**Mini camera quadcopter: product brief**

**Who and why**
- For a brand that sells toys online to families and first-time pilots.
- The buyer flies it indoors and watches live video on a phone.
- It must arrive ready to fly. Crash damage and dead motors are the usual reasons for returns.

**Flight and picture**
- 3.7 V supply, 6.3 W mean power in flight, 0.11 h (6.6 min) flight time.
- Still climbs on a half-empty charge.
- Holds its height by itself.
- 640 × 480 live video over Wi-Fi to 8 m; control to 15 m from our existing 2.4 GHz handset.

**Size and mass**
- Within 75 × 75 × 45 mm, ready to fly.
- At most 28 g.

**Knocks and surroundings**
- Lands at 1 m/s, taken as 13 N downward on the body.
- Survives bumps into walls at walking pace, and a 1 m drop in its parcel.
- Rooms from 10 to 30 °C. It may stand switched on without flying.

**Charging**
- From a 5 V Micro-USB B lead, within an hour.

**Safety**
- EN 71-1 and EN IEC 62115, age 8 and up.
- The battery can be reached only with a tool.
- The handset can stop all rotors at once; jammed rotors stop by themselves within half a second.

**Repair**
- The customer can change a propeller and can tell which one belongs where.
- The returns desk can change a motor or battery without soldering.

**Volume and cost**
- 100,000 a year.
- A cheap product: cost comes before refinement.

**Maker**
- A toy firm with moulding, printing and hand assembly lines. It has regular suppliers of tools, pressed and turned metal, springs, cut sheet and foam, electronics, batteries, small motors and packaging.

The designer's answer:

**What 6.3 W has to lift**

Flying for 0.11 h at 6.3 W takes 0.69 Wh, or 187 mAh at 3.7 V. A 200 mAh pouch cell covers that only before its own loss, which I count below. With its protection board it weighs 5.5 g, so the rest must stay light. I specify 24.1 g for the aircraft. Adding up the groups gives about 25.4 g, and I size with the heavier figure until one is weighed.

A landing load of 13 N on 24.1 g is a deceleration of 540 m/s². Shared evenly, it puts 3.25 N on each corner.

**Propellers under the arms**

With propellers on top, the blades need guards up there and the body needs feet below. With the motors hanging shaft down, the blades turn 6 to 12 mm above the floor, and one bowed leg per corner can be both foot and bumper.

The alternative is a whole ring round each propeller. A ring 34 mm in mean diameter, 1.2 mm thick and 3 mm high is 385 mm³, or 0.35 g in PP. Four add 1.4 g before any spokes, and feet are still needed.

Four bare legs would weigh about 1.1 g in all. But against a flat wall their feet stand less than 1 mm outside the blades, and a leg clears its propeller by about 1.4 mm, so a hard knock could push it into the blades. Each leg therefore carries a half ring round the outer side of its propeller, 3 mm clear of the blades. It is 1.2 mm thick and 2 mm high, as high as the blade tips. With its spokes it adds about 0.23 g a leg, which makes 2.0 g for the four.

The motors stand on a 33 mm square and the propellers are 31.4 mm across, which leaves 1.6 mm between discs. Stretching the plan to the 75 mm limit would allow propellers of nearly 36 mm. For the same thrust, torque grows with diameter, so the windings would carry about 14 % more current. I give that room to the half rings instead.

**Direct drive with brushed motors**

Brushless motors last longer, but each needs six power transistors, 24 in all. A brushed motor needs one. For a cheap toy I take brushed 6 × 14 mm coreless motors and make them replaceable.

The motor gives 0.69 mN m per ampere and has 1.7 ohm. At 0.8 A that is 0.55 mN m, against the 0.5 mN m that the propeller takes at 32,000 rpm. Hover needs about 25,000 rpm, so (25/32)² × 0.5 = 0.31 mN m. Stall torque is 3.7 / 1.7 × 0.69 = 1.5 mN m. No gear is needed, and the motor's own bushes carry the rotor. I estimate a total lift of 42 g at 3.7 V and 33 g on a half-empty cell.

**A stack between four rotors**

The flight board is 38 mm long and the video board 31.5 mm. End to end they would take almost 70 mm, so they lie one above the other over the cell. This keeps the body about 48 mm long and 22.6 mm wide.

The cell's underside is at 16.8 mm and its insulating film ends at 24.0. The flight board lies at 25.8, with parts up to 1 mm high underneath, so the pouch has 0.8 mm to swell. The video board lies at 29.4. The cell sits 2.3 mm aft to balance the camera.

**One seam for motors, wires and sockets**

Closed motor tubes would mean threading every lead through an arm. I split the body at 25.2 mm, through the arms. Each motor drops into a sleeve in the lower shell, and its leads are pressed into an open groove. The groove is 0.96 mm wide for two 0.5 mm wires, so it holds them while the upper shell goes on.

Six ribs grip each 6.0 mm can at 5.9, and a whole ring stops its front face. The upper shell has a shoulder 0.15 mm behind the can, which limits its travel when a propeller is knocked upward.

The charge socket and switch knob leave through openings that start at the seam. Both shells therefore come from plain two-plate moulds. They are ABS with 1 mm walls: stiff, and good for tapping screws. At 100,000 a year, steel moulds are justified.

The canopy is drawn forward along the body, so its rails can have grooves for the video board. The bezel and lens ring are small ABS mouldings, glued on.

**Legs that give**

The legs are moulded in PP, which bends where ABS would be more likely to crack. Each collar grips its can with a 5.94 mm bore. A rim on the collar stands in a counterbore of the closed upper shell, so the collar cannot spread.

At 8 mm from the motor axis the leg is about 4 × 2.05 mm. The moment is 3.25 N × 11.4 mm = 37 N mm. Taking the section as an ellipse of 1.64 mm³ modulus gives 23 MPa. Beside the 1.4 mm wide window in its root, the net section takes 3.25 × 14 / 2.1 = 22 MPa. PP yields at about 30.

Two spokes run from each half ring over the blades to the motor's sleeve, 45° to either side of the leg, where a flat wall touches the ring. Their tips stand about 0.4 mm from the sleeve, 6.5 mm below the leg's root; the blade tips lie 14 mm below it. A knock straight on the leg meets the spokes at 45°, so their tips can move in by 0.4 / cos 45° = 0.57 mm. At the blades that is roughly 0.57 × 14 / 6.5 = 1.2 mm before the spokes stop the leg, and it has 1.4 mm. At the leg the half ring runs down to the foot, so nothing is undercut and a two-plate mould will do.

**Current, heat and radio**

Full throttle takes 4 × 0.8 A plus 0.3 A for electronics, or 3.5 A; the cell is rated for 4 A. Four stalled motors on a full cell take 4.2 / (0.2 + 1.7 / 4) = 6.7 A, under the 8 A cut-out. The cell plug has two 2.5 A contacts per pole, 5 A in all; the controller holds the motors' sum to 4 A. The controller watches each motor's current and cuts all four after 0.2 s of jamming. It drives the gates from 2.8 V, so the transistors must be low-threshold types.

The Wi-Fi chip gives off 0.55 W. A stamped aluminium channel spreads it into air that the rotors draw from slots in tail and flanks to slots in the belly. The two aerials stand in nose and tail, 27 mm apart. A barometer under open-cell foam serves height hold.

Cell, motors, camera, switch, connectors and screws are bought. All leads stay inside, and none crosses a moving joint.

**Building and opening it**

Tape, cell and film go into the lower shell, then motors and legs, all from above. The flight board follows with two screws, and the plugs go in. The video board slides into the canopy from behind. That nose unit is set down on ribs and its link is plugged in behind it. The upper shell closes on four screws and clamps the canopy. Propellers go on last, by their dimples: one for clockwise, two for anticlockwise, on hub and arm alike.

To change a motor, pull the propeller, remove four screws, lift off the upper shell, unplug and lift out the nose unit, pull off the leg, and unplug the motor. The cell also needs the flight board out.

**Check against the brief**

The model that follows doesn't have the saving of 0.9 g that the brief's power asks for below, nor the better cell and thicker legs; this holds up its release.

- Size: met, 72.8 × 72.8 × 38 mm within 75 × 75 × 45. The half rings set the plan: 33 + 31.4 + 2 × (3 + 1.2) = 72.8 mm.
- Mass: met on paper, 24.1 g specified and 25.4 g by the sum of groups, against 28 g allowed; to be weighed. The half rings and their spokes are 0.9 g of that.
- Power: missed. At 24.5 g the aircraft would take 6.3 W, 5.2 W of it in the motors. At 25.4 g the motors' share grows by (25.4 / 24.5)^1.5 to 5.5 W; with 1.1 W for the electronics that is 6.6 W. The aircraft must therefore weigh no more than 24.5 g with its half rings on. Boards 0.6 mm thick instead of 0.8 would save 0.38 g. The other 0.5 g, plus what thicker legs and a larger cell add, has to come out of the shells, and how thin their walls can be is still to be worked out.
- Flight time: missed on paper. 0.74 Wh / 6.6 W = 0.112 h, but at 1.8 A the cell's own 0.2 ohm takes a tenth of that, which leaves 0.10 h. Even at 6.3 W the cell must hold about 210 mAh, or have less resistance; to be tested.
- Climb on half charge: 33 g of lift for 25.4 g, an estimate; to be tested.
- Height hold, video and control range: to be tested. The camera's 640 × 480 is met.
- Landing: the legs pass on paper only if all four share the load. On two legs the 23 MPa doubles to 46, above yield, so they must be thickened. The arms also take 3.25 N at about 27 mm, and I have not worked out that stress; to be done before release, then tested.
- Wall bumps and parcel drop: to be tested, and the weakest point. The half rings meet a flat wall first, and on paper their spokes stop the leg short of the blades, but only by about 0.2 mm. But the leg itself still clears its propeller by only about 1.4 mm, which I chose for low mass and short legs, and I have not worked out how far ring and spokes bend in a hard knock. That must come first; if the leg can touch the blades, it has to stand further out.
- Room temperature: I estimate 75 °C at the video board when standing in 25 °C air, so about 80 °C at 30 °C; to be tested. The chip allows 85 °C, too close for an estimate; the heat at the cell, usually limited to 60 °C, is still to be worked out.
- Charging: 200 mAh at 0.3 A is 40 min plus the final taper; to be tested. That is 1.5 C, and many pouch cells allow only 1 C, so the cell is ordered with a 1.5 C charge rating.
- Safety: the battery is behind screws, met. Stop command and jam cut-out are to be tested. Under the toy standards, the open blades are my main concern, since they can cut a child; to be tested with the half rings on. If they still can, the rings must be closed and the motors set about 2 mm further apart, since the 1.6 mm between discs has no room for a ring.
- Repair: met; motors and cell have plugs, and propellers are marked. A failed camera means a new nose unit, because it is glued.
- Motor life: not shown; the supplier has to state the hours at hover load.
- Volume: not shown. The processes suit it, but 400,000 legs and as many propellers a year need cavities, cycle times and assembly hours worked out.
- Cost: not costed; parts and assembly must be priced before release.

design.py (build123d, millimetres) builds the pieces and their assembly, and ends with product, the parts list, where each made piece names the folder of its shop programs. Its other words: bodies: what moves as one, the first standing still; joins: how the copies of a body hold; joints: a tree, each at 0 in the pose drawn; holds_by: the pair that keeps a setting, or hand, or load; flexible: thin and springy; cables: drawn only; order: each copy with the way it comes from, and how far; show: about six seconds of the product at work; yearly: how many are made in a year; spec: the ratings, loads, sizes and flows of such a product; drives: what moves each axis; balances: it walks, flies, swims or balances. Part 1 of 2:

FILE: design.py
"""Mini camera quadcopter. The nose points to -y; the four motors hang shaft down."""

import functools
import math
from bisect import bisect
from itertools import accumulate

from build123d import *


PITCH = 33  # side of the square on which the motors stand
SPLIT = 25.2  # seam of the two shells
WALL = 1
GAP = 0.15  # between the closed shells and the canopy or the motors
CRUSH = 0.08  # by so much the upper shell's ribs press on the canopy
DRAFT = 0.7  # of ribs and posts, degrees
LONG_DRAFT = 0.55  # along the canopy's sides and rails, degrees
LEAN = 1.5  # draft of outer walls, degrees

# Body. Rows: y, half width, top, bottom, fullness above and below the seam (2 is an ellipse)
HULL = [(-21, 9, 35.1, 16.9, 2.2, 2.3), (-19.8, 9.6, 35.7, 16.2, 2.25, 2.35), (-17, 10.3, 36.4, 15.2, 2.35, 2.45), (-13, 10.65, 36.8, 14.4, 2.35, 2.55), (-5, 10.76, 37.1, 14.2, 2.3, 2.55),
        (3, 10.86, 37.45, 14.2, 2.25, 2.55), (11, 10.95, 37.7, 14.2, 2.2, 2.55), (15, 10.75, 37.2, 14.4, 2.2, 2.65), (18, 10.2, 36, 15.5, 2.2, 2.6),
        (21, 8, 33.7, 17.9, 2.2, 2.5), (22.4, 6, 31.7, 19.6, 2.3, 2.6), (23.2, 3.7, 29.4, 21.2, 2.4, 2.8)]
TAIL_Y = HULL[-1][0]
FLANK = [(-17.4, 10.6, 29.4, 22.6, 6, 3), (-15, 11.1, 31.2, 21.8, 6, 3), (-11, 11.3, 31.6, 21.4, 6, 3), (11, 11.3, 31.9, 21.4, 6, 3), (15, 11.15, 31.3, 21.8, 6, 3), (17.5, 10.7, 29.6, 22.6, 6, 3)]
NOSE = [(-22.9, 6.2, 33, 19.8, 2, 2), (-21.9, 7.4, 33.8, 18.8, 2, 2.05), (-21, 8.1, 34.3, 18.1, 2.1, 2.2)]  # the canopy ahead of the shells
CHEEK_Y = -19.3  # front edge of the shells
WINDOW = [(11, 38.6), (9.4, 36.6), (7, 34.7), (3.5, 33.5), (-3, 33), (-10, 32.7), (-14.4, 32.1), (-17.2, 30.7), (-18.7, 28.6), (CHEEK_Y, 26.2)]  # rim round the canopy: y, z
CHIN = [(CHEEK_Y, SPLIT), (-19, 21.5), (-18.2, 18), (-17, 14.6)]  # the lower shell's front edge: y, z
RAIL_END, RAIL_Z = 3.2, 28.55  # rear end and underside of the canopy's two rails
CANOPY_EDGE = [(11.6, 32.1), (RAIL_END, 32), (RAIL_END, RAIL_Z), (-15.8, RAIL_Z - 0.2), (-16.4, SPLIT), (-16.4, 14)]  # its edge under the rim
CANOPY_SIDE = 8.6  # half width over its flat sides, which pass the screw bosses
LEDGE_X, LIP_X = 6.7, 7.1  # inner faces of a rail, under and over the video board
LUG = [(-4.9, 9.3), (-4.3, 9.1)]  # on each rail, pinched between the shells: its front and its side, at the foot and at the top
ARM = [(9.4, 2.4, 16.2, 29.6), (11, 4.4, 15.3, 28.8), (11.7, 7.3, 14.8, 28.2), (12.7, 9.6, 15, 27.7), (14, 11.4, 15.7, 27.4), (15.6, 12.9, 16.6, 27.3)]  # x, y from, y to, top
ARM_BOTTOM = 24  # underside of the arms
KEEL_W, KEEL_Z = 3.5, 22.8  # rib under each arm, from sleeve to body
TAIL_NOTCH = (5.3, 0.4)  # width, depth of the recess round the switch knob
SCOOP = (1.75, 33.3, 3.45)  # finger scoop above it: axis behind the tail, its height, radius
KNOB_SLOT_TOP, KNOB_SPARE = 28.1, 0.3  # top of the knob's slot, and its room past the travel
AIR_SLOT = 1.1  # width of all cooling slots
TAIL_SLOTS, TAIL_SLOT_TOP = (-2.1, 0, 2.1), 29.8  # let air in above the flight board
FLANK_SLOTS, FLANK_SLOT = (0, 2.5), (9, 24)  # let air in under the boards: places along the body; inner end, top
BELLY_SLOTS = [*((x, -13.4, 4.6) for x in (-3.3, -1.1, 1.1, 3.3)), *((x, 17.2, 2.8) for x in (-2.6, 0, 2.6))]  # x, y, length: the rotors draw the air out and the lamps shine through

# Pods. Local x runs out along the leg
POD_R = 4.45
POD_TOP = 31.1
POD_BOTTOM = 13.45
CROWN_R = 1.65
# Dome. Rows: z, radius, and how far it swells over the motor leads on its inner side
DOME = [(SPLIT, POD_R, 0.05), (27, 4.41, 0.15), (28.2, 4.33, 0.3), (29, 4.05, 0.45), (29.7, 3.5, 0.6), (30.3, 2.75, 0.7), (30.8, 2.05, 0.6), (POD_TOP, CROWN_R, 0.2)]
VENT_R, VENT_COUNT, VENT_STEP = 2.7, 5, 60
VENT = (1.75, 1.35, 76, 0.42)  # width, length, angle of its sides, corner radius
VENT_MOUTH = (30.3, 36, 0.45)  # bevel round it: height and slope of the dome there, flare
COLLAR_Z = 20.3  # lower edge of the leg's collar
COLLAR_ANGLE = 110  # how far it wraps to each side
COLLAR_KEY = (1.8, 1, 10)  # the tab that clocks it in the dome: width, height, lean of its sides
COLLAR_LIP = (3.48, 1.3)  # rim on the collar that the dome locks in: radius, height
COLLAR_GRIP = 0.06  # its bore is so much under the can's diameter
NOTCH_ANGLE, NOTCH_W, NOTCH_Z = 122, 3.4, 18.3  # an arched cooling window on each side of the sleeve: place, width, top
FIT = 0.1  # play on each side at moulded seats
CAN_PLAY = 0.05  # round the can, between the sleeve's ribs
GROOVE_W, GROOVE_Z, GROOVE_END = 0.96, 24.3, 9.8  # in the lower arm, grips the pair of motor leads: width, floor, distance of its end from the motor
DUCT_W, DUCT_MOUTH, DUCT_H = 1.5, 2.1, 0.4  # way of the leads in the dome, its flared mouth, and the room over the groove
MARK_D, MARK_DEPTH = 0.7, 0.2  # one dimple on a clockwise propeller's hub and under its arm, two on an anticlockwise one's
ARM_CORE = (8.9, 1.3, 2)  # pocket in the arm's root: distance from the motor, radius, depth
PODS = [Location((x * PITCH / 2, y * PITCH / 2, 0), (0, 0, math.degrees(math.atan2(y, x)))) for x, y in ((-1, -1), (1, -1), (1, 1), (-1, 1))]
ROTORS = ["front right rotor", "front left rotor", "rear left rotor", "rear right rotor"]

# Coreless motor 6 x 14, the longest that the pod takes
MOTOR_D, MOTOR_L = 6, 14
MOTOR_SHAFT, MOTOR_E, MOTOR_NOSE = 0.8, 5, 2.2
MOTOR_Z = 14.4  # its front face
MOTOR_REAR = MOTOR_Z + MOTOR_L
LIP_R = 1.95  # inner edge of the lip that the can stands on
MOTOR_PRESS = 0.1  # the sleeve's ribs stand so much under the can's diameter

# Leg. Rows: distance from the motor axis, z, width, thickness
LEG = [(3.5, 22.8, 5.3, 3.6), (5.2, 22.9, 4.6, 2.7), (7.5, 22.5, 4, 2.1), (10, 21.5, 3.8, 1.9), (12.5, 19.7, 3.6, 1.9), (14.8, 16.9, 3.4, 1.9), (16.6, 13.3, 3.25, 1.85), (17.9, 9.2, 3.1, 1.75), (18.8, 5, 3.05, 1.65), (19.4, 1.1, 3.2, 1.6)]
LEG_PANEL = (0.15, 0.72, 3, 0.3)  # the sunk panel on its back: from and to (shares of the length), width, depth
LEG_WINDOW = (5.25, 1, 1.4, 0.35)  # through the root: distance, length, width, corner radius
BUMPER = (18.7, 1.2, 6.8, 8.8)  # half ring round the outer side of the propeller: inner radius, thickness, lower and upper edge
BUMPER_SKIRT = 5.6  # half width of its part that runs down to the foot, so that nothing is undercut
SPOKE_ANGLE = 45  # of its two spokes from the leg: a flat wall touches the half ring there
SPOKE = [(4.5, 15), (17.5, 9.8), (18.8, 7.3), (19.8, 7.3), (19.8, 10.4), (4.5, 16.5)]  # distance from the motor axis, z: from the sleeve over the blades into the half ring
FOOT_R = 0.8
FOOT = [(19.6, 0, 2.2, 0.92), (19.5, 1.5, 1.9, 0.82), (19.2, 2.3, 1.15, 0.8), (18.5, 3.5, 0.85, 0.8), (17.2, 4.9, 0.8, 0.8), (16.85, 5.25, 0.55, 0.55)]  # x, y, rise, half thickness

# Propeller. Rows: radius, trailing edge (across, z), leading edge (across, z)
BLADE = [(1, -1.1, 8, 1.1, 10.7), (3, -1.7, 7.2, 2.75, 11.1), (5, -1.75, 6.75, 3.6, 11.1), (7.5, -1.75, 6.55, 4.05, 10.5), (11, -1.75, 6.6, 3.6, 9.4), (14.6, -1.65, 6.8, 2.4, 8.7), (15.3, -1.35, 6.95, 2.05, 8.55), (15.65, -0.7, 7.2, 1.4, 8.2)]
BLADE_T, BLADE_EDGE = 0.8, 0.5  # thickness in the middle and at the edges
BLADE_CAMBER = 0.05
BLADE_ANGLE = 55.4  # of the first blade from the leg
HUB_R, HUB_TOP, HUB_WAIST, HUB_NOSE = 2.15, 12.9, 8.7, 6.2
HUB_BORE, HUB_GRIP = MOTOR_SHAFT + 0.06, MOTOR_SHAFT - 0.06  # three flats in the bore crush on the motor's 0.8 shaft

# Camera. Local z looks out along the lens
LENS_TILT = 6
LENS = Plane((0, -21.9, 26), x_dir=(1, 0, 0), z_dir=(0, -math.cos(math.radians(LENS_TILT)), -math.sin(math.radians(LENS_TILT))))
BEZEL_R, BEZEL_FACE_R, BEZEL_H = 7.2, 5.6, 1.8
RING_R, RING_BORE_R, RING_T = 4.9, 2.3, 1
RING_SEAT = 1  # floor of the ring's recess
SPIGOT, SPIGOT_L, SPIGOT_R = 10.3, 3.4, 2  # square socket behind the bezel
CAMERA_W, BARREL_D, BARREL_L, CAMERA_L = 8, 7, 2.2, 4.6
RIBBON_W = 9.5  # 18 ways at 0.5 pitch
RIBBON_T = 0.3  # as thick all along as its stiffened end

# Cell 701525 with its protection board
CELL_T, CELL_W, CELL_L, GUARD_L = 7, 15, 25, 2
CELL_R, CELL_ROOM = 1.5, 0.2  # its rounded sides, and the room round them
CELL_Y, CELL_Z = 2.3, 16.8
TAPE = (6, 20, 1.5)
FILM = (13, 24, 0.2)

# Tapping screws 1.2 x 4 and their seats
SCREW_D, SCREW_L, SCREW_HEAD_D, SCREW_HEAD_H = 1.2, 4, 2.3, 1
PILOT_D, CLEAR_D, BOSS_D, WELL_D = 0.95, 1.5, 2.8, 2.5
SHELL_SCREWS = [(x * 10, y * 6.9) for x in (-1, 1) for y in (-1, 1)]
SEAT_Z = 24.1
BOSS_FLAT = 8.8  # the shell's bosses are flat toward the canopy
BOARD_SCREWS = [(5.6, -14.1), (-5.6, 16.8)]
BOARD_PINS = [(-x, y) for x, y in BOARD_SCREWS]
PIN_D = 1
PIN_HOLE = PIN_D + 2 * FIT

# Boards
BOARD_T = 0.8
FLIGHT_Z, VIDEO_Z = 25.8, 29.4  # the pouch may swell by 0.8 before its film meets a part under the flight board
FLIGHT_TOP, VIDEO_TOP = FLIGHT_Z + BOARD_T, VIDEO_Z + BOARD_T
FLIGHT_HALF, FLIGHT_TAB = 7.7, 8.4  # half widths; the tabs lie on the screw wells and take the push on the plugs
FLIGHT_TABS = [(x, y + step) for _, y in SHELL_SCREWS[:2] for x, step in ((FLIGHT_HALF, -2.2), (FLIGHT_TAB, -1.2), (FLIGHT_TAB, 1.2), (FLIGHT_HALF, 2.2))]
FLIGHT_TAIL = (4.6, 22.1)  # its rear corners
FLIGHT_OUTLINE = [(3.1, -13.4), (3.1, -16.1), (FLIGHT_HALF, -16.1), *FLIGHT_TABS, (FLIGHT_HALF, 18.6), FLIGHT_TAIL]  # right half
VIDEO_HALF, VIDEO_FRONT, VIDEO_REAR = 7.6, -12.5, 11.3  # the part that lies in the canopy's rails
VIDEO_OUTLINE = [(6.5, -15), (6.5, VIDEO_FRONT), (VIDEO_HALF, VIDEO_FRONT), (VIDEO_HALF, VIDEO_REAR), (4.2, VIDEO_REAR), (4.2, 16.5)]  # the rear tongue stands out of the canopy
VIDEO_GRIP = 0.08  # the rails' grooves clear the thickest board; a crush rib at the blind end of each stands so much into it
VIDEO_RIB = (VIDEO_HALF - 0.2, 2.5, 1)  # that rib: its place, length and lead-in
RIB_T, RIB_X = 1, 7.75  # side ribs that guide the cell and carry the canopy
RIBS = (-3.75, -1.25, 1.25, 3.75)  # three seats under each lug, and the stop behind it
CLAMP_RIBS = [(-5.6, -3.2, 32.4), (0.7, 1.7, 32.4), (-13.5, -12.5, 31.8)]  # in the upper shell: y from, y to, top

# Wi-Fi chip and the aluminium channel that gives its heat to the air
CHIP_W, CHIP_H, HEAT_PAD_T = 7, 0.94, 0.5
SINK_W, SINK_H, SINK_T, SINK_BEND = 7.6, 2.2, 0.38, 0.4
SINK_L, SINK_Y = 17, 2.3
SINK_HOLE = (1.5, 5.5)  # pilot hole: diameter, distance behind the middle

# Keyed sockets of 1.2 pitch (Pico-EZmate), mated from above; local -y is the way of the wires
WAY = 1.2
SOCKET_REAR, SOCKET_FRONT, SOCKET_H, SOCKET_FLOOR = 2, 2.5, 1.6, 0.3
PLUG_REAR, PLUG_FRONT = 1.5, 2
WIRE_Z = 1
MOTOR_SOCKETS = [(x * 4.9, y * 9.7, x * 90) for x, y in ((-1, -1), (1, -1), (1, 1), (-1, 1))]  # x, y, turn
CELL_SOCKET = (0, -4.05, 0)
LINK_SOCKET = (0, 4.05, 180)
VIDEO_SOCKET = (0, 13.7, 180)
RIBBON_SOCKET = (0, -8, 0)
CHARGE_SOCKET = (0, 19.6, 180)
USB_W, USB_H, USB_L, USB_MOUTH = 7.5, 2.45, 5.1, 3.4  # Micro-USB B receptacle; its mouth lies so far from its origin
SWITCH_TRAVEL = 1.5
SWITCH = (SWITCH_TRAVEL / 2, 19.1, 180)
KNOB_W, KNOB_Y = 1.6, 24.2
BAROMETER = (5.4, 5.3, 90)
BAROMETER_SIZE = (2.5, 2, 0.95)
BAROMETER_FOAM = (3.4, 3.6, 2.5)  # stuck under the video board, so that no glue meets the sensor's port; squeezed by a quarter
RADIO_AERIAL, VIDEO_AERIAL = (-6.3, 13.6), (-5.5, -13.8)  # in the tail and in the nose
AERIAL_D = 0.6
LEAD_D, CELL_LEAD_D = 0.5, 0.7
LINK_LOOP = 16.3  # y at which the link turns up round the video board's tongue

BASE = (Align.CENTER, Align.CENTER, Align.MIN)
HANGING = (Align.CENTER, Align.CENTER, Align.MAX)


def slope(degrees):
    return math.tan(math.radians(degrees))


def even(rows, count):
    """Rows at even steps, on curves that pass through the given ones and never overshoot them."""
    steps = [math.hypot(b[0] - a[0], max(abs(v - u) for u, v in zip(a[1:4], b[1:4]))) for a, b in zip(rows, rows[1:])]
    rates = [[(v - u) / h for u, v in zip(a, b)] for a, b, h in zip(rows, rows[1:], steps)]
    slopes = [rates[0], *([2 * p * q / (p + q) if p * q > 0 else 0 for p, q in zip(a, b)] for a, b in zip(rates, rates[1:])), rates[-1]]
    out = []
    for i in range(count):
        s, k = i * sum(steps) / (count - 1), 0
        while k < len(steps) - 1 and s > steps[k]:
            s, k = s - steps[k], k + 1
        t, h = s / steps[k], steps[k]
        out.append(tuple((1 + 2 * t) * (1 - t) ** 2 * a + t * (1 - t) ** 2 * h * p + t * t * (3 - 2 * t) * b + t * t * (t - 1) * h * q
                         for a, b, p, q in zip(rows[k], rows[k + 1], slopes[k], slopes[k + 1])))
    return out


def neighbours(rows):
    """Each row with the one before and the one after it."""
    return zip([rows[0], *rows], rows, [*rows[1:], rows[-1]])


def inset(rows, wall):
    """The rows of a body that lies one wall inside the given one."""
    rows, out = even(rows, 360), []
    for r in rows:
        near = [(q, math.sqrt(wall ** 2 - (q[0] - r[0]) ** 2)) for q in rows if abs(q[0] - r[0]) < wall]
        out.append((r[0], min(q[1] - w for q, w in near), min(q[2] - w for q, w in near), max(q[3] + w for q, w in near), *r[4:]))
    return out


def arch(plane, half, high, full, lean=0):
    """Half a superellipse on the plane's x axis, whose sides lean in for draft."""
    lean = slope(lean) * abs(high)
    turns = [k * math.pi / 400 for k in range(401)]
    rise = [abs(math.sin(t)) ** (2 / full) if 0 < k < 400 else 0 for k, t in enumerate(turns)]
    fine = [Vector((half - lean * r) * math.copysign(abs(math.cos(t)) ** (2 / full), math.cos(t)), high * r) for t, r in zip(turns, rise)]
    run = [0, *accumulate((b - a).length for a, b in zip(fine, fine[1:]))]
    spots = [(bisect(run, s := run[-1] * k / 14) - 1, s) for k in range(1, 14)]
    points = [fine[0], *(fine[i] + (fine[i + 1] - fine[i]) * ((s - run[i]) / (run[i + 1] - run[i])) for i, s in spots), fine[-1]]
    ways = [Vector(-lean, way * high).normalized() * (run[-1] / 14) for way in (1, -1)]
    return plane * Edge.make_spline(points, ways, parameters=list(range(15)), scale=False)


def closed(edge):
    return Wire([edge, Edge.make_line(edge @ 1, edge @ 0)])


def across(y):
    return Plane((0, y, SPLIT), x_dir=(1, 0, 0), z_dir=(0, -1, 0))


def half_body(rows, count, side, lean=0):
    """What lies above (side 1) or below (-1) the seam of a body that is lofted along y."""
    return Solid.make_loft([closed(arch(across(r[0]), r[1], r[2 + (side < 0)] - SPLIT, r[4 + (side < 0)], lean)) for r in even(rows, count)])


def whole_body(rows, count):
    return Solid.make_loft([Wire([arch(across(r[0]), r[1], r[i] - SPLIT, r[i + 2]) for i in (2, 3)]) for r in even(rows, count)])


@functools.cache
def hull(side, wall=0):
    """One half of the body, or of what lies a wall's thickness inside it. The flat at the tail has draft."""
    if not wall:
        return half_body(HULL, 26, side)
    tail = TAIL_Y - wall * (WALL + TAIL_NOTCH[1]) / WALL
    solid = half_body([r for r in inset(HULL, wall)[::8] if CHEEK_Y - 1 < r[0] <= tail + 0.5], 26, side)
    return solid.split(Plane((0, tail, SPLIT), z_dir=(0, 1, side * slope(LEAN))), Keep.BOTTOM)


def arms(side):
    high, full = (lambda top: top - SPLIT, 3.5) if side > 0 else (lambda top: ARM_BOTTOM - SPLIT, 5)
    arm = Solid.make_loft([closed(arch(Plane((x, (y0 + y1) / 2, SPLIT), x_dir=(0, 1, 0), z_dir=(1, 0, 0)), (y1 - y0) / 2, high(top), full, 2 * LEAN))
                           for x, y0, y1, top in even(ARM, 12)])
    rear = [arm, arm.mirror(Plane.YZ)]
    return rear + [a.mirror(Plane.XZ) for a in rear]


def sector(radius, start, end):
    """Corners of a fan about the origin, from one angle to the other."""
    return [(0, 0), *((radius * math.cos(a), radius * math.sin(a)) for a in (math.radians(start + (end - start) * k / 4) for k in range(5)))]


def both_sides(solid):
    return [solid, solid.mirror(Plane.YZ)]


def prism(*sections):
    """A straight-sided body through outlines that are given by their corners."""
    return Solid.make_loft([Wire.make_polygon(corners) for corners in sections], ruled=True)


def rib(x0, x1, y, z0, z1):
    """A drafted rib across the body, RIB_T thick at z1; its inner edge is at x0 at its root, z0."""
    draft = abs(z1 - z0) * slope(DRAFT)
    tip = x0 + math.copysign(draft, x0)
    return prism(*([(x, y - t, z), (x1, y - t, z), (x1, y + t, z), (x, y + t, z)] for x, t, z in ((x0, RIB_T / 2 + draft, z0), (tip, RIB_T / 2, z1))))


# ---------------------------------------------------------------- upper shell

@functools.cache
def dome():
    sections = []
    for z, radius, swell in even(DOME, 12):
        turns = range(0, 360, 10)
        ridge = [max(1 - ((turn - 180) / VENT_STEP) ** 2, 0) ** 2 for turn in turns]
        points = [Vector(radius + swell * share, 0, z).rotate(Axis.Z, turn) for turn, share in zip(turns, ridge)]
        sections.append(Wire([Edge.make_spline(points, periodic=True, parameters=list(range(len(points) + 1)))]))
    with BuildPart() as part:
        add(Solid.make_loft(sections))
        with Locations((0, 0, POD_TOP)):  # sunk crown
            Cone(CROWN_R - 0.25, CROWN_R - 0.1, 0.12, align=HANGING, mode=Mode.SUBTRACT)
    return part.part


def vent_outline(plane, flare=0, stretch=1):
    width, length, angle, corner = VENT
    with BuildSketch(plane) as outline:
        Trapezoid(width + 2 * flare, (length + 2 * flare) * stretch, 90 - (90 - angle) / stretch, rotation=90)
        fillet(outline.vertices(), corner + flare)
    return outline.sketch


@functools.cache
def vent():
    height, tilt, flare = VENT_MOUTH
    mouth = [vent_outline(Plane(Location((VENT_R, 0, height + rise), (0, tilt, 0))), wider, 1 / math.cos(math.radians(tilt))) for rise, wider in ((-0.45, -0.05), (0.45, flare))]
    with BuildPart() as part:
        extrude(vent_outline(Plane.XY.shift_origin((VENT_R, 0, 0)).offset(MOTOR_REAR - 0.1)), amount=3, taper=-LEAN)
        loft(mouth, ruled=True)
    return part.part


def collar_key(play):
    """Outline of the leg's key, seen along the leg."""
    width, height, lean = COLLAR_KEY
    foot, top = width / 2 + play, width / 2 + play - height * slope(lean)
    with BuildSketch(Plane.YZ) as outline:
        Polygon((-foot, SPLIT - 0.1 + play), (foot, SPLIT - 0.1 + play), (top, SPLIT + height + play), (-top, SPLIT + height + play), align=None)
    return outline.sketch


@functools.cache
def dome_room():
    """Seats of the motor's rear end and of the collar's rim, way of the leads, and the notch for the leg's key."""
    bore, shoulder = MOTOR_D / 2 + FIT, MOTOR_REAR + GAP
    lip, lip_top = COLLAR_LIP[0] + CAN_PLAY, SPLIT + COLLAR_LIP[1] + FIT
    with BuildPart() as duct:
        with BuildSketch(Plane.XZ) as side:
            Polygon((0, SPLIT), (0, MOTOR_REAR + 1.5), (-3.75, MOTOR_REAR + 1.5), (-3.9, SPLIT + 1.4), (-4.9, SPLIT), align=None)
            fillet(side.vertices().group_by(Axis.Y)[-1].sort_by(Axis.X)[0], 1.8)
        extrude(amount=DUCT_MOUTH, both=True)
        with BuildSketch(Plane.YZ):
            half = [(DUCT_MOUTH / 2, SPLIT), (DUCT_W / 2 + 0.05, SPLIT + 2.5), (DUCT_W / 2, POD_TOP)]
            Polygon(*half, *[(-y, z) for y, z in half[::-1]], align=None)
        extrude(amount=-6, mode=Mode.INTERSECT)
    with BuildPart() as part:
        with BuildSketch(Plane.XZ):
            Polygon((0, SPLIT), (lip + 0.1, SPLIT), (lip, SPLIT + 0.3), (lip - 0.04, lip_top), (bore + 0.2, lip_top), (bore + 0.03, lip_top + 0.3),
                    (bore, shoulder), (bore - 0.6, shoulder), (1.2, POD_TOP - 1), (0, POD_TOP - 1), align=None)
        revolve(axis=Axis.Z)
        add(duct.part)
        with Locations((0, 0, SPLIT)):
            Box(ARM_CORE[0], DUCT_MOUTH + FIT, DUCT_H, align=(Align.MAX, Align.CENTER, Align.MIN))
        with Locations((-ARM_CORE[0], 0, SPLIT)):
            Cone(ARM_CORE[1], ARM_CORE[1] - 0.1, ARM_CORE[2], align=BASE)
        extrude(collar_key(FIT), amount=POD_R + 0.7, dir=(1, 0, 0))
    return part.part


@functools.cache
def upper_skin():
    with BuildPart() as part:
        add(hull(1))
        add(half_body(FLANK, 14, 1, LEAN))
        add(arms(1))
        with Locations(*PODS):
            add(dome())
        with BuildSketch(Plane.YZ):  # opening for the canopy
            with BuildLine():
                Spline(*WINDOW)
                Polyline(WINDOW[-1], (CHEEK_Y - 0.1, SPLIT - 1), (-30, SPLIT - 1), (-30, WINDOW[0][1]), WINDOW[0])
            make_face()
        extrude(amount=11.6, both=True, mode=Mode.SUBTRACT)
        with BuildSketch(Plane.XY.offset(SPLIT)):  # recess round the switch knob
            with Locations((0, TAIL_Y - TAIL_NOTCH[1] + 1)):
                RectangleRounded(TAIL_NOTCH[0], 2, 0.3)
        extrude(amount=8, taper=-DRAFT, mode=Mode.SUBTRACT)
        with Locations((0, TAIL_Y + SCOOP[0], SCOOP[1])):
            Cylinder(SCOOP[2], 12, rotation=(0, 90, 0), mode=Mode.SUBTRACT)
    return part.part


@functools.cache
def upper_rooms():
    """All that is hollow from below."""
    with BuildPart() as tail:
        with Locations((0, TAIL_Y - 0.5, SPLIT)):
            Box(2 * (SWITCH_TRAVEL + KNOB_SPARE) + KNOB_W, 3, KNOB_SLOT_TOP - SPLIT, align=BASE)  # for the knob
            Box(USB_W + 2 * FIT, 3, FLIGHT_Z + FIT - SPLIT, align=BASE)  # closes over the charge socket
        with Locations((0, FLIGHT_TAIL[1] + GAP, SPLIT)):  # for the flight board's end
            Box(2 * (FLIGHT_TAIL[0] + 2 * GAP), 2, FLIGHT_TOP + GAP - SPLIT, align=(Align.CENTER, Align.MAX, Align.MIN))
        with BuildSketch(Plane.XZ.offset(2 - TAIL_Y)):
            with Locations(*[(x, TAIL_SLOT_TOP - 1.5) for x in TAIL_SLOTS]):
                SlotOverall(3, AIR_SLOT, rotation=90)
        extrude(amount=-3)
    return [hull(1, WALL), tail.part, *(pod * dome_room() for pod in PODS)]


@functools.cache
def upper_fittings():
    """Screw bosses, ribs that clamp the canopy, and stops behind the video board."""
    with BuildPart() as clamps:
        for y0, y1, top in CLAMP_RIBS:
            add(both_sides(prism(*([(8, y0 - t, z), (11, y0 - t, z), (11, y1 + t, z), (8, y1 + t, z)] for t, z in ((0, RAIL_Z + 0.2), (0.05, top))))))
        add(Pos(0, 0, -CRUSH) * canopy_skin(), mode=Mode.SUBTRACT)
    with BuildPart() as part:
        with Locations(*[(x, y, SPLIT) for x, y in SHELL_SCREWS]):
            Cone(BOSS_D / 2 - 0.04, BOSS_D / 2 + 0.06, 8, align=BASE)
        with BuildSketch(Plane.XY.offset(SPLIT)):
            Rectangle(2 * BOSS_FLAT + 0.1, 30)
        extrude(amount=8, taper=LONG_DRAFT, mode=Mode.SUBTRACT)
        add(clamps.part)
        add(both_sides(rib(VIDEO_HALF - 0.9, 11, CANOPY_EDGE[0][0] + 0.7, 36, VIDEO_Z)))
        add(hull(1, WALL / 3), mode=Mode.INTERSECT)
    return part.part


def upper_pilots():
    """Cored on toward the outer wall, so that the bosses leave no sink in it."""
    return [Solid.make_cone(PILOT_D / 2 + 0.02, PILOT_D / 2 - 0.02, SEAT_Z + SCREW_L + 1.4 - SPLIT, Plane((x, y, SPLIT))) for x, y in SHELL_SCREWS]


def vents():
    return [pod * Rot(0, 0, (k - VENT_COUNT // 2) * VENT_STEP) * vent() for pod in PODS for k in range(VENT_COUNT)]


def make_upper_shell():
    with BuildPart() as part:
        add(upper_skin())
        add(upper_rooms(), mode=Mode.SUBTRACT)
        add(upper_fittings())
        add(upper_pilots() + vents(), mode=Mode.SUBTRACT)
    return part.part


# ---------------------------------------------------------------- lower shell

@functools.cache
def sleeve():
    with BuildPart() as part:
        with BuildSketch(Plane.XZ):
            with BuildLine():
                Polyline((2.8, POD_BOTTOM), (0, POD_BOTTOM), (0, SPLIT), (POD_R, SPLIT), (POD_R - 0.1, 19.5))
                Spline((POD_R - 0.1, 19.5), (4.17, 16.3), (3.85, 14.4), (2.8, POD_BOTTOM), tangents=((-slope(1), -1), (-1, -0.3)))
            make_face()
        revolve(axis=Axis.Z)
        add([Rot(0, 0, way * NOTCH_ANGLE) * notch() for way in (-1, 1)], mode=Mode.SUBTRACT)
    return part.part


def notch():
    """The can shows here. The lip under it stays a whole ring."""
    with BuildPart() as part:
        for far in (2, 6):
            with BuildSketch(Plane.YZ.offset(far)) as outline:
                half = NOTCH_W / 2 * far / POD_R
                Polygon((-half - 0.15, POD_BOTTOM - 1), (half + 0.15, POD_BOTTOM - 1), (half, NOTCH_Z), (-half, NOTCH_Z), align=None)
                fillet(outline.vertices().group_by(Axis.Y)[-1], 0.75 * half)
        loft(ruled=True)
        with Locations((0, 0, POD_BOTTOM - 1)):
            Cone(MOTOR_D / 2 - 0.08, MOTOR_D / 2 + 0.02, NOTCH_Z - POD_BOTTOM + 2, align=BASE, mode=Mode.SUBTRACT)
    return part.part


def keel(marks):
    """Rib under the arm. Its dimples say which propeller belongs here."""
    with BuildPart() as part:
        extrude(Face(closed(arch(Plane.YZ.offset(-3.5).shift_origin((-3.5, 0, SPLIT)), KEEL_W / 2, KEEL_Z - SPLIT, 4, 2 * LEAN))), amount=6.2, dir=(-1, 0, 0))
        with Locations((-6.2, 0, KEEL_Z - 0.1)), GridLocations(2 * MARK_D, 0, marks, 1):
            Cone(MARK_D / 2 + 0.03, MARK_D / 2 - 0.05, MARK_DEPTH + 0.1, align=BASE, mode=Mode.SUBTRACT)
    return part.part


@functools.cache
def sleeve_room():
    """Press seat of the motor, with a lip to stop on, the room that the leg's collar takes, and the groove for the leads."""
    bore, crest = MOTOR_D / 2 + CAN_PLAY, (MOTOR_D - MOTOR_PRESS) / 2
    with BuildPart() as part:
        with BuildSketch(Plane.XZ):
            Polygon((0, POD_BOTTOM), (LIP_R, POD_BOTTOM), (LIP_R + 0.05, MOTOR_Z), (bore - 0.3, MOTOR_Z), (bore, MOTOR_Z + 0.3), (bore + 0.18, SPLIT - 0.3), (bore + 0.4, SPLIT), (0, SPLIT), align=None)
        revolve(axis=Axis.Z)
        for turn, top in ((15, COLLAR_Z), (-15, COLLAR_Z), (82, COLLAR_Z), (-82, COLLAR_Z), (160, SPLIT - 1), (-160, SPLIT - 1)):  # crush ribs: straight crest, drafted flanks and a lead-in
            rows = ((crest, 0.08 + (top - MOTOR_Z) * slope(DRAFT), MOTOR_Z - 0.1), (crest, 0.08, top - 0.8), (crest + 0.35, 0.08, top - 0.1))
            add(Rot(0, 0, turn) * prism(*([(x, -w, z), (x + 0.5, -w - 0.3, z), (x + 0.5, w + 0.3, z), (x, w, z)] for x, w, z in rows)), mode=Mode.SUBTRACT)
        with BuildSketch(Plane.XY.offset(COLLAR_Z)):
            Polygon(*sector(5.6, -COLLAR_ANGLE, COLLAR_ANGLE), align=None)
        extrude(amount=SPLIT - COLLAR_Z, taper=-DRAFT)
        with BuildSketch(Plane.YZ):
            half = [(GROOVE_W / 2 - 0.01, GROOVE_Z), (GROOVE_W / 2, SPLIT - 0.25), (GROOVE_W / 2 + 0.2, SPLIT)]
            Polygon(*half, *[(-y, z) for y, z in half[::-1]], align=None)
        extrude(amount=-GROOVE_END)
    return part.part


@functools.cache
def lower_skin():
    with BuildPart() as part:
        add(hull(-1))
        add(half_body(FLANK, 14, -1, LEAN))
        add(arms(-1))
        with Locations(*PODS):
            add(sleeve())
        add([pod * keel(1 + k % 2) for k, pod in enumerate(PODS)])
        inner, top = FLANK_SLOT
        for y in FLANK_SLOTS:
            slot = prism(*([(inner - t, y - AIR_SLOT / 2 - t, z), (12, y - AIR_SLOT / 2 - t, z), (12, y + AIR_SLOT / 2 + t, z), (inner - t, y + AIR_SLOT / 2 + t, z)] for t, z in ((0, top), (0.07, 17))))
            add(both_sides(slot), mode=Mode.SUBTRACT)
        with BuildSketch(Plane.YZ):  # the canopy's nose comes out here
            with BuildLine():
                Spline(*CHIN)
                Polyline(CHIN[-1], (-30, CHIN[-1][1]), (-30, SPLIT + 1), (CHEEK_Y, SPLIT + 1), CHIN[0])
            make_face()
        extrude(amount=11.6, both=True, mode=Mode.SUBTRACT)
    return part.part


@functools.cache
def lower_rooms():
    """All that is hollow from above."""
    with BuildPart() as bay:
        add(hull(-1, WALL))
        with Locations((0, 0, CELL_Z - TAPE[2])):  # flat floor for the cell's tape
            Box(30, 60, 5, align=HANGING, mode=Mode.SUBTRACT)
        with BuildSketch(Plane.XZ.offset(-CELL_Y)):  # the walls are eased where the pouch comes near them
            with Locations((0, CELL_Z + CELL_T / 2)):
                RectangleRounded(CELL_W + 2 * CELL_ROOM, CELL_T + 2 * CELL_ROOM, CELL_R + CELL_ROOM)
        extrude(amount=CELL_L / 2 + 2 * CELL_ROOM, both=True)
    with BuildPart() as port:  # cradles the charge socket, so that a wrenched plug bears on the shell
        with BuildSketch(Plane.XY.offset(FLIGHT_Z - USB_H - FIT)):
            with Locations((0, TAIL_Y - 1)):
                Rectangle(USB_W + 2 * FIT, 4)
        extrude(amount=SPLIT - FLIGHT_Z + USB_H + FIT, taper=-DRAFT)
    return [bay.part, port.part, *(pod * sleeve_room() for pod in PODS)]


@functools.cache
def lower_fittings():
    """Posts for the flight board, ribs that seat the canopy's lugs, a cradle for its nose, and the walls of the screw wells."""
    root, nose = 14.5, CANOPY_EDGE[-1][0]
    with BuildPart() as seats:
        for y in RIBS:
            add(both_sides(rib(RIB_X, 11, y, root, VIDEO_Z)))
        with BuildSketch(Plane.YZ):
            stop = RAIL_END + 0.01
            Polygon(CANOPY_EDGE[3], CANOPY_EDGE[2], (stop, RAIL_Z + 0.45), (stop + 0.4, VIDEO_Z + 0.1), (CANOPY_EDGE[3][0], VIDEO_Z + 0.1), align=None)
        extrude(amount=12, both=True, mode=Mode.SUBTRACT)
    with BuildPart() as cradle:
        with BuildSketch(Plane.XY.offset(root)):
            with Locations(*[(x, nose + 0.2) for x, y in BOARD_SCREWS + BOARD_PINS if y < 0]):
                Rectangle(RIB_T + 0.15, 2.6)
        extrude(amount=6, taper=DRAFT)
        add(canopy_skin().split(Plane((0, nose + FIT, root), z_dir=(0, 1, -slope(DRAFT))), Keep.BOTTOM), mode=Mode.SUBTRACT)
    with BuildPart() as part:
        with Locations(*[(x, y, root) for x, y in BOARD_SCREWS + BOARD_PINS]):
            Cone(BOSS_D / 2 + 0.1, BOSS_D / 2 - 0.02, FLIGHT_Z - root, align=BASE)
        with Locations(*[(x, y, FLIGHT_Z) for x, y in BOARD_PINS]):
            Cone(PIN_D / 2, PIN_D / 2 - 0.08, BOARD_T + 0.4, align=BASE)
        with Locations(*[(x, y, root) for x, y in SHELL_SCREWS]):
            Cone(WELL_D / 2 + WALL + 0.05, WELL_D / 2 + WALL - 0.08, SPLIT - root, align=BASE)
        with Locations(*[(math.copysign(FLIGHT_TAB - 0.1, x), y, FLIGHT_Z) for x, y in SHELL_SCREWS]):  # pads under the board's tabs
            Box(0.7, 1.2, FLIGHT_Z - SPLIT + 0.1, align=HANGING)
        add([seats.part, cradle.part])
        add(hull(-1, WALL / 3).fuse(hull(1, WALL + GAP)), mode=Mode.INTERSECT)
        with Locations(*[(x, y, FLIGHT_Z) for x, y in BOARD_SCREWS]):
            Cone(PILOT_D / 2 - 0.02, PILOT_D / 2 + 0.02, SCREW_L - BOARD_T + 0.6, align=HANGING, mode=Mode.SUBTRACT)
            Cone(PILOT_D / 2, CLEAR_D / 2, 0.3, align=HANGING, mode=Mode.SUBTRACT)
    return part.part


@functools.cache
def lower_openings():
    """Screw wells and belly slots, formed from below."""
    with BuildPart() as part:
        with Locations(*[(x, y, SEAT_Z) for x, y in SHELL_SCREWS]):
            Cone(WELL_D / 2 + 0.1, WELL_D / 2, 8, align=HANGING)
            Cylinder(CLEAR_D / 2, SPLIT - SEAT_Z, align=BASE)
        with BuildSketch(Plane.XY.offset(17.6)):
            for x, y, length in BELLY_SLOTS:
                with Locations((x, y)):
                    SlotOverall(length, AIR_SLOT, rotation=90)
        extrude(amount=-4, taper=-LEAN)
    return part.part


def make_lower_shell():
    with BuildPart() as part:
        add(lower_skin())
        add(lower_rooms(), mode=Mode.SUBTRACT)
        add(lower_fittings())
        add(lower_openings(), mode=Mode.SUBTRACT)
    return part.part


# ---------------------------------------------------------------- canopy and camera

def opening(y):
    """How far the faces along the canopy have opened at y, by their draft."""
    return (y - VIDEO_FRONT) * slope(LONG_DRAFT)


def outside(half_width):
    """All that lies beyond a flat side of the canopy."""
    lean = slope(LEAN)
    return both_sides(prism(*([(half_width + opening(y) + (RAIL_Z - z) * lean, y, z) for z in (15, 38)] + [(12, y, 38), (12, y, 15)] for y in (-24, 16))))


def canopy_rows():
    return NOSE + [r for r in inset(HULL, WALL + GAP)[::8] if CHEEK_Y - 0.6 < r[0] < CANOPY_EDGE[0][0] + 3]


@functools.cache
def canopy_trim():
    """All that lies under and behind the canopy's edge."""
    rear, high = CANOPY_EDGE[0][0], 60
    with BuildPart() as part:
        with BuildSketch(Plane.YZ):
            Polygon(*CANOPY_EDGE[:-1], (CANOPY_EDGE[-1][0], -10), (high, -10), (high, high), (rear, high), align=None)
        extrude(amount=high, both=True)
    return part.part


@functools.cache
def canopy_skin():
    with BuildPart() as part:
        add(whole_body(canopy_rows(), 24))
        split(bisect_by=LENS, keep=Keep.BOTTOM)
        add(outside(CANOPY_SIDE), mode=Mode.SUBTRACT)
        add(both_sides(prism(*([(8, front, z), (x, front, z), (x + 0.08, RAIL_END + 0.5, z + 0.08), (8, RAIL_END + 0.5, z + 0.08)] for (front, x), z in zip(LUG, (RAIL_Z - 0.2, VIDEO_Z))))))
    return part.part


@functools.cache
def canopy_room():
    with BuildPart() as part:
        add(whole_body(inset(canopy_rows(), WALL)[10::10], 24))
        split(bisect_by=LENS.offset(-WALL), keep=Keep.BOTTOM)
        add(outside(CANOPY_SIDE - WALL), mode=Mode.SUBTRACT)
        rail = prism(*([(LEDGE_X + opening(y), y, RAIL_Z - 0.25 + opening(y)), (12, y, RAIL_Z - 0.25 + opening(y)), (12, y, 34), (LIP_X + opening(y), y, 34), (LIP_X + opening(y), y, VIDEO_Z), (LEDGE_X + opening(y), y, VIDEO_Z)]
                       for y in (-22, RAIL_END)))
        add(both_sides(rail), mode=Mode.SUBTRACT)
        groove = [(y, VIDEO_HALF + 0.05 + opening(y) + flare / 2, VIDEO_Z - flare, VIDEO_TOP + FIT + opening(y) + flare) for y, flare in ((VIDEO_FRONT, 0), (RAIL_END - 0.8, 0), (RAIL_END, 0.25))]
        add(prism(*([(-x, y, low), (x, y, low), (x, y, high), (-x, y, high)] for y, x, low, high in groove)))  # the video board slides in from behind
        x, length, lead_in = VIDEO_RIB
        crest = [(y, VIDEO_TOP - VIDEO_GRIP + opening(y) + rise) for y, rise in ((VIDEO_FRONT - 0.1, 0), (VIDEO_FRONT + length, 0), (VIDEO_FRONT + length + lead_in, 0.25))]
        add(both_sides(prism(*([(x - 0.02, y, z), (x + 0.02, y, z), (x + 0.17, y, z + 0.3), (x - 0.17, y, z + 0.3)] for y, z in crest))), mode=Mode.SUBTRACT)  # crush ribs hold it down on the ledges
        with BuildSketch(LENS):  # square hole for the bezel's spigot
            RectangleRounded(SPIGOT + 2 * FIT, SPIGOT + 2 * FIT, SPIGOT_R)
        extrude(amount=-2)
    return part.part


def make_canopy():
    with BuildPart() as part:
        add(canopy_skin())
        add(canopy_trim(), mode=Mode.SUBTRACT)
        add(canopy_room(), mode=Mode.SUBTRACT)
    return part.part


def make_bezel():
    with BuildPart() as part:
        with BuildSketch(Plane.XZ):
            Polygon((RING_BORE_R, 0), (BEZEL_R, 0), (BEZEL_R - 0.05, 0.3), (BEZEL_FACE_R, BEZEL_H), (RING_R + 0.2, BEZEL_H), (RING_R, BEZEL_H - 0.2), (RING_R, RING_SEAT), (RING_BORE_R, RING_SEAT), align=None)
        revolve(axis=Axis.Z)
        with BuildSketch():  # spigot
            RectangleRounded(SPIGOT, SPIGOT, SPIGOT_R)
        extrude(amount=-SPIGOT_L, taper=DRAFT)
        with BuildSketch():  # pocket for the camera
            RectangleRounded(CAMERA_W + 2 * FIT, CAMERA_W + 2 * FIT, 0.9)
        extrude(amount=-SPIGOT_L, taper=-DRAFT, mode=Mode.SUBTRACT)
        chamfer(part.faces().sort_by(Axis.Z)[0].inner_wires()[0].edges(), 0.3)
        Cylinder(RING_BORE_R, 2 * BEZEL_H, mode=Mode.SUBTRACT)
    return part.part


def make_lens_ring():
    with BuildPart() as part:
        Cylinder(RING_R - FIT, RING_T, align=BASE)
        Hole(RING_BORE_R)
        chamfer(part.edges().filter_by(GeomType.CIRCLE).group_by(Axis.Z)[-1], 0.12)
    return part.part


def make_camera():
    with BuildPart() as part:
        with BuildSketch(Plane.XY.offset(-CAMERA_L)):
            RectangleRounded(CAMERA_W, CAMERA_W, 1)
        extrude(amount=CAMERA_L - BARREL_L)
        Cylinder(BARREL_D / 2, BARREL_L, align=HANGING)
        Cylinder(RING_BORE_R - FIT, RING_SEAT - 0.2, align=BASE)
        with Locations((0, 0, RING_SEAT - 0.2)):  # hood round the lens
            Cone(0.8, 1.8, 0.45, align=HANGING, mode=Mode.SUBTRACT)
    return part.part


def ribbon_z():
    return VIDEO_TOP + 0.9


def make_ribbon():
    foot, head = (LENS.from_local_coords((0, v, -CAMERA_L - RIBBON_T / 2)) for v in (-3, 3))
    knee = foot + (head - foot) * ((ribbon_z() - foot.Z) / (head.Z - foot.Z))
    with BuildPart() as part:
        with BuildLine(Plane.YZ) as path:
            FilletPolyline((foot.Y, foot.Z), (knee.Y, knee.Z), (RIBBON_SOCKET[1] - 1.2, knee.Z), radius=0.9)
        with BuildSketch(Plane(foot, x_dir=(1, 0, 0), z_dir=head - foot)):
            Rectangle(RIBBON_W, RIBBON_T)
        sweep(path=path.line)
        with GridLocations(RIBBON_W + CAMERA_W - 2, 0, 2, 1), Locations((0, -17.5, SPLIT)):  # narrower behind the camera
            Box(3, 6, 20, mode=Mode.SUBTRACT)
    return part.part


# ---------------------------------------------------------------- leg

def leg_stations(count):
    """Along the leg: a plane with x out of its back and y across it, the width and the thickness."""
    return [(Plane((r[0], 0, r[1]), x_dir=(a[1] - b[1], 0, b[0] - a[0]), z_dir=(b[0] - a[0], 0, b[1] - a[1])), r[2], r[3]) for a, r, b in neighbours(even(LEG, count))]


def oval(plane, half_x, half_y, full):
    return Wire([arch(plane, half_x, way * half_y, full) for way in (1, -1)])


def leg_panel(narrower, sunk):
    """A round-nosed body along the leg's back: the recess, or the crowned strip that lies in it."""
    start, end, width, depth = LEG_PANEL
    stations, wires = leg_stations(201), []
    for share, wide in ((0, 0.25), (0.01, 0.58), (0.025, 0.82), (0.05, 0.97), *((0.05 + k * (end - start - 0.05) / 8, 1 - 0.03 * k) for k in range(1, 9))):
        plane, _, thick = stations[round((start + share + narrower / 60) * 200)]
        fade = (share / (end - start)) ** 3
        middle = thick / 2 + (0.9 - depth + 0.5 * fade if sunk else -0.62 - 0.1 * fade)
        wires.append(oval(plane.shift_origin(plane.from_local_coords((middle, 0, 0))), 0.9 if sunk else 0.7, wide * (width - narrower) / 2, 5 if sunk else 2.4))
    return Solid.make_loft(wires)


def foot():
    rows = even([(-y, x, rise, half) for x, y, rise, half in FOOT[:0:-1]] + [(y, x, rise, half) for x, y, rise, half in FOOT], 27)
    wires = []
    for a, (y, x, rise, half), b in neighbours(rows):
        plane = Plane((x, y, FOOT_R), x_dir=(a[0] - b[0], b[1] - a[1], 0), z_dir=(b[1] - a[1], b[0] - a[0], 0))
        wires.append(Wire([arch(plane, half, rise, 2), arch(plane, half, -min(rise, FOOT_R), 2)]))
    return Solid.make_loft(wires)


def bumper():
    """Half ring that keeps walls off the blades. Its spokes stop on the motor's sleeve."""
    inner, thick, low, high = BUMPER
    foot_z = FOOT_R + 0.2
    wide, narrow = ((z - low) * slope(DRAFT) for z in (foot_z, high))
    with BuildPart() as part:
        with BuildSketch(Plane.XZ.rotated((0, 0, -90))):
            Polygon((inner + wide, foot_z), (inner + thick - wide, foot_z), (inner + thick - narrow, high), (inner + narrow, high), align=None)
        revolve(axis=Axis.Z, revolution_arc=180)
        with Locations((0, 0, low)), GridLocations(0, 2 * (BUMPER_SKIRT + 10), 1, 2):  # only the skirt goes down to the foot
            Box(50, 20, low, align=HANGING, mode=Mode.SUBTRACT)
        spoke = prism(*([(x, y, z) for x, z in SPOKE] for y in (-thick / 2, thick / 2)))
        add([Rot(0, 0, way * SPOKE_ANGLE) * spoke for way in (-1, 1)])
    return part.part


def make_leg():
    bore, middle, top = (MOTOR_D - COLLAR_GRIP) / 2, LEG[1][1], SPLIT - 0.02
    lip, lip_top = COLLAR_LIP[0], SPLIT + COLLAR_LIP[1]
    with BuildPart() as part:
        with BuildSketch(Plane.XY.offset(top - 0.1)):  # key
            Circle(POD_R - 0.05)
        extrude(amount=COLLAR_KEY[1] + 0.2, taper=DRAFT)
        extrude(collar_key(0), amount=POD_R, dir=(1, 0, 0), mode=Mode.INTERSECT)
        with BuildSketch(Plane.XZ.rotated((0, 0, 0.6 - COLLAR_ANGLE))):  # collar and its rim
            Polygon((2, COLLAR_Z), (POD_R - 0.07, COLLAR_Z), (POD_R, middle), (POD_R - 0.04, top), (lip, top), (lip - 0.04, lip_top - 0.25), (lip - 0.15, lip_top), (2, lip_top), align=None)
        revolve(axis=Axis.Z, revolution_arc=2 * COLLAR_ANGLE - 1.2)
        add(Solid.make_loft([oval(plane, thick / 2, width / 2, 2.7) for plane, width, thick in leg_stations(18)]))
        add(leg_panel(0, True), mode=Mode.SUBTRACT)
        add(leg_panel(0.55, False))
        add(foot())
        add(bumper())
        with Locations((0, 0, middle)):
            Cylinder(bore, 10, mode=Mode.SUBTRACT)
        with Locations((0, 0, COLLAR_Z)):  # lead-in over the can
            Cone(bore + 0.3, bore, 0.5, align=BASE, mode=Mode.SUBTRACT)
        with BuildSketch(Plane.XY.offset(middle)), Locations((LEG_WINDOW[0], 0)):
            RectangleRounded(*LEG_WINDOW[1:])
        extrude(amount=2.2, both=True, mode=Mode.SUBTRACT)
    return part.part


# ---------------------------------------------------------------- rotor

def blade_lines(hand):
    """Trailing edge, middle and leading edge of each section. Hand 1 turns anticlockwise, seen from above."""
    ends = [(Vector(r, hand * v0, z0), Vector(r, hand * v1, z1)) for r, v0, z0, v1, z1 in even(BLADE, 30)]
    return [(a, (a + b) / 2 + Vector(0, 0, BLADE_CAMBER * abs(b.Y - a.Y)), b) for a, b in ends]


def propeller(hand, marks):
    sections = []
    for a, m, b in blade_lines(hand):
        upright = Vector(0, 0, (b - a).length / abs(b.Y - a.Y) / 2)
        edge, crown = upright * BLADE_EDGE, upright * BLADE_T
        sections.append(Wire([Edge.make_three_point_arc(a + edge, m + crown, b + edge), Edge.make_line(b + edge, b - edge),
                              Edge.make_three_point_arc(b - edge, m - crown, a - edge), Edge.make_line(a - edge, a + edge)]))
    floor, lead_in = MOTOR_Z - MOTOR_E, HUB_BORE / 2 + 0.3
    with BuildPart() as part:
        with BuildSketch(Plane.XZ.rotated((0, 0, 180 - hand * 108))):
            with BuildLine():
                Polyline((0.6, HUB_NOSE), (0, HUB_NOSE), (0, HUB_TOP - lead_in), (lead_in, HUB_TOP), (HUB_R - 0.05, HUB_TOP), (HUB_R, HUB_WAIST))
                Spline((HUB_R, HUB_WAIST), (0.6, HUB_NOSE), tangents=((-slope(LEAN), -1), (-1, -0.3)))
            make_face()
        revolve(axis=Axis.Z)
        with PolarLocations(0, 3):
            add(Solid.make_loft(sections))
        with BuildSketch(Plane.XY.offset(floor)):
            Circle(HUB_BORE / 2)
            RegularPolygon(HUB_GRIP / 2, 3, major_radius=False, mode=Mode.INTERSECT)
        extrude(amount=HUB_TOP - floor, mode=Mode.SUBTRACT)
        with Locations((0, 0, HUB_TOP)), PolarLocations(HUB_R * 2 / 3, marks):
            Cone(MARK_D / 2 - 0.05, MARK_D / 2, MARK_DEPTH, align=HANGING, mode=Mode.SUBTRACT)
    return part.part


def make_propeller_cw():
    return propeller(-1, 1)


def make_propeller_ccw():
    return propeller(1, 2)


def make_motor_can():
    with BuildPart() as can:
        Cylinder(MOTOR_D / 2, MOTOR_L, align=HANGING)
        fillet(can.edges().group_by(Axis.Z)[-1], 0.4)  # drawn can: rounded at the front, rolled over the plastic cap at the rear
        with Locations((0, 0, 0.2)):
            Cylinder(MOTOR_NOSE / 2, 0.6)
        with Locations((0, 0, -MOTOR_L)):
            Cylinder(MOTOR_D / 2 - 0.5, 0.8, mode=Mode.SUBTRACT)  # the rear cap lies 0.4 inside the rim
        with PolarLocations(MOTOR_D * 0.3, 3, 90):
            Hole(0.35, 0.6)  # vent dimples
        with Locations((0, 0, 0.5)):
            Hole(MOTOR_SHAFT / 2 + 0.03, MOTOR_L - 1.5)
    return can.part


def make_motor_shaft():
    with BuildPart() as shaft:
        with Locations((0, 0, MOTOR_E)):
            Cylinder(MOTOR_SHAFT / 2, MOTOR_E + MOTOR_L - 3, align=HANGING)
        chamfer(shaft.edges().group_by(Axis.Z)[-1], 0.1)
    return shaft.part


# ---------------------------------------------------------------- boards and what sits on them

def board(right_half, holes):
    with BuildPart() as part:
        with BuildSketch() as outline:
            Polygon(*right_half, *[(-x, y) for x, y in right_half[::-1]], align=None)
            fillet(outline.vertices(), 0.5)
            for places, d in holes:
                with Locations(*places):
                    Circle(d / 2, mode=Mode.SUBTRACT)
        extrude(amount=BOARD_T)
    return part.part


def make_flight_board():
    return board(FLIGHT_OUTLINE, [(BOARD_SCREWS, CLEAR_D), (BOARD_PINS, PIN_HOLE), ([RADIO_AERIAL], AERIAL_D + 0.1)])


def make_video_board():
    return board(VIDEO_OUTLINE, [([VIDEO_AERIAL], AERIAL_D + 0.1)])


def seat(spot, z, under=False):
    """Where a part lies on a board's face."""
    return Location((spot[0], spot[1], z), (0, 0, spot[2])) * Rot(0, 180 * under, 0)

def plug_outline(ways, play):
    """Plan of a plug: a body with a key on each side."""
    with BuildSketch() as outline:
        with Locations((0, (PLUG_REAR - PLUG_FRONT) / 2)):
            Rectangle(ways * WAY + 0.4 + play, PLUG_REAR + PLUG_FRONT + play)
        with Locations((0, PLUG_REAR - 0.9)):
            Rectangle(ways * WAY + 1 + play, 0.8 + play)
    return outline.sketch


def socket(ways):
    with BuildPart() as part:
        with Locations((0, (SOCKET_REAR - SOCKET_FRONT) / 2)):
            Box(ways * WAY + 1.8, SOCKET_REAR + SOCKET_FRONT, SOCKET_H, align=BASE)
        extrude(Pos(0, 0, SOCKET_FLOOR) * plug_outline(ways, 0), amount=SOCKET_H, mode=Mode.SUBTRACT)
        with Locations((0, -SOCKET_FRONT, WIRE_Z - 0.5)):  # the wires leave here
            Box(ways * WAY, 1.2, SOCKET_H, align=BASE, mode=Mode.SUBTRACT)
    return part.part


def plug(ways):
    with BuildPart() as part:
        extrude(Pos(0, 0, SOCKET_FLOOR) * plug_outline(ways, 0.02), amount=SOCKET_H + 0.05 - SOCKET_FLOOR)
        with Locations((0, 0, SOCKET_H)), GridLocations(WAY, 0, ways, 1):  # windows over the contacts
            Box(0.6, 1.2, 0.4, mode=Mode.SUBTRACT)
    return part.part


def make_socket_2():
    return socket(2)


def make_socket_4():
    return socket(4)


def make_socket_5():
    return socket(5)


def make_plug_2():
    return plug(2)


def make_plug_4():
    return plug(4)


def make_plug_5():
    return plug(5)


def make_charge_socket():
    """Micro-USB B receptacle without flange: the opening is 6.9 x 1.85, and the plug goes 3.5 deep."""
    with BuildPart() as part:
        with BuildSketch(Plane.XZ.offset(USB_MOUTH)) as shell:
            Rectangle(USB_W, USB_H, align=(Align.CENTER, Align.MIN))
            chamfer(shell.vertices().group_by(Axis.Y)[0], 0.9)
            fillet(shell.vertices().group_by(Axis.Y)[-1], 0.5)
        extrude(amount=-USB_L)
        extrude(offset(shell.sketch, -0.3, mode=Mode.PRIVATE), amount=3.6, dir=(0, 1, 0), mode=Mode.SUBTRACT)
        with Locations((0, 2.25 - USB_MOUTH, 1.3)):  # tongue with the contacts
            Box(5, 2.8, 0.6, align=BASE)
        with Locations((0, -1.2)):  # solder tabs
            Box(8.2, 1.2, 0.25, align=BASE)
    return part.part


def make_wifi_chip():
    with BuildPart() as part:
        Box(CHIP_W, CHIP_W, CHIP_H, align=BASE)
    return part.part


def make_heat_sink():
    with BuildPart() as part:
        with BuildSketch(Plane.XZ) as section:
            Rectangle(SINK_W, SINK_H, align=(Align.CENTER, Align.MIN))
            fillet(section.vertices().group_by(Axis.Y)[0], SINK_BEND + SINK_T)
            with Locations((0, SINK_T + SINK_H)):
                RectangleRounded(SINK_W - 2 * SINK_T, 2 * SINK_H, SINK_BEND, mode=Mode.SUBTRACT)
        extrude(amount=SINK_L / 2, both=True)
        with Locations((0, SINK_HOLE[1], SINK_T)):
            Hole(SINK_HOLE[0] / 2)
    return part.part


def make_ribbon_socket():
    """Ribbon socket, 18 ways at 0.5 pitch (FH12)."""
    with BuildPart() as part:
        with Locations((0, -1.6)):
            Box(12.1, 5.6, 2, align=BASE)
        with Locations((0, -3, ribbon_z() - VIDEO_TOP)):
            Box(RIBBON_W + 0.06, 3.6, RIBBON_T - 0.02, mode=Mode.SUBTRACT)
        with Locations((0, -1.4, 2)):  # hinge line of the lock
            Box(12.1, 0.3, 0.5, mode=Mode.SUBTRACT)
    return part.part


def make_switch_body():
    with BuildPart() as part:
        with Locations((0, -0.3)):
            Box(6.7, 2.6, 1.4, align=BASE)
        with Locations((0, -0.33)), GridLocations(7.2, 2.2, 2, 2):  # solder tabs of the frame
            Box(0.6, 0.5, 0.15, align=BASE)
        with Locations((0, -0.4, 0.3)):  # track of the slider
            Box(3.06 + SWITCH_TRAVEL, 1.46, 0.86, align=BASE, mode=Mode.SUBTRACT)
        with Locations((0, -1.4, 0.3)):
            Box(KNOB_W + SWITCH_TRAVEL + 0.1, 1, 0.86, align=BASE, mode=Mode.SUBTRACT)
    return part.part


def make_switch_knob():
    with BuildPart() as part:
        with Locations((SWITCH_TRAVEL / 2, -0.4, 0.33)):
            Box(3, 1.4, 0.8, align=BASE)
            Box(KNOB_W, KNOB_Y - SWITCH[1] - 0.4, 0.8, align=(Align.CENTER, Align.MAX, Align.MIN))
    return part.part


def make_barometer():
    with BuildPart() as part:
        Box(*BAROMETER_SIZE, align=BASE)
        with Locations((0.7, 0, BAROMETER_SIZE[2])):  # pressure port
            Hole(0.15, 0.3)
    return part.part


def aerial(*corners):
    """A quarter-wave wire that rises from a hole in a board."""
    with BuildPart() as part:
        with BuildLine():
            FilletPolyline((0, 0, -BOARD_T), *corners, radius=1.8)
        with BuildSketch(Plane.XY.offset(-BOARD_T)):
            Circle(AERIAL_D / 2)
        sweep()
    return part.part


def make_radio_aerial():
    return aerial((0, 0, 5.8), (1.4, 5.5, 5.1), (11.2, 5.5, 5.1), (11.9, -1.3, 6.9))


def make_video_aerial():
    return aerial((0, 0, 2.1), (3, -4.4, 2.6), (8.3, -4.4, 2.6), (11.5, -3.8, -0.2), (11.5, -3.8, -8.6))


# ---------------------------------------------------------------- cell, pads and screws

def make_cell():
    with BuildPart() as part:
        Box(CELL_W, CELL_L, CELL_T, align=BASE)
        fillet(part.edges().filter_by(Axis.Y), CELL_R)  # the seams are folded up along the sides
        fillet(part.faces().sort_by(Axis.Y)[-1].edges(), 0.8)
    return part.part


def make_cell_guard():
    with BuildPart() as part:
        with Locations((0, -(CELL_L + GUARD_L) / 2, CELL_T / 2 + 0.4)):
            Box(CELL_W - 2, GUARD_L, CELL_T - 2)
        fillet(part.faces().sort_by(Axis.Y)[0].edges(), 0.5)
    return part.part


def pad(width, length, thickness):
    with BuildPart() as part:
        with BuildSketch():
            RectangleRounded(width, length, 0.8)
        extrude(amount=thickness)
    return part.part
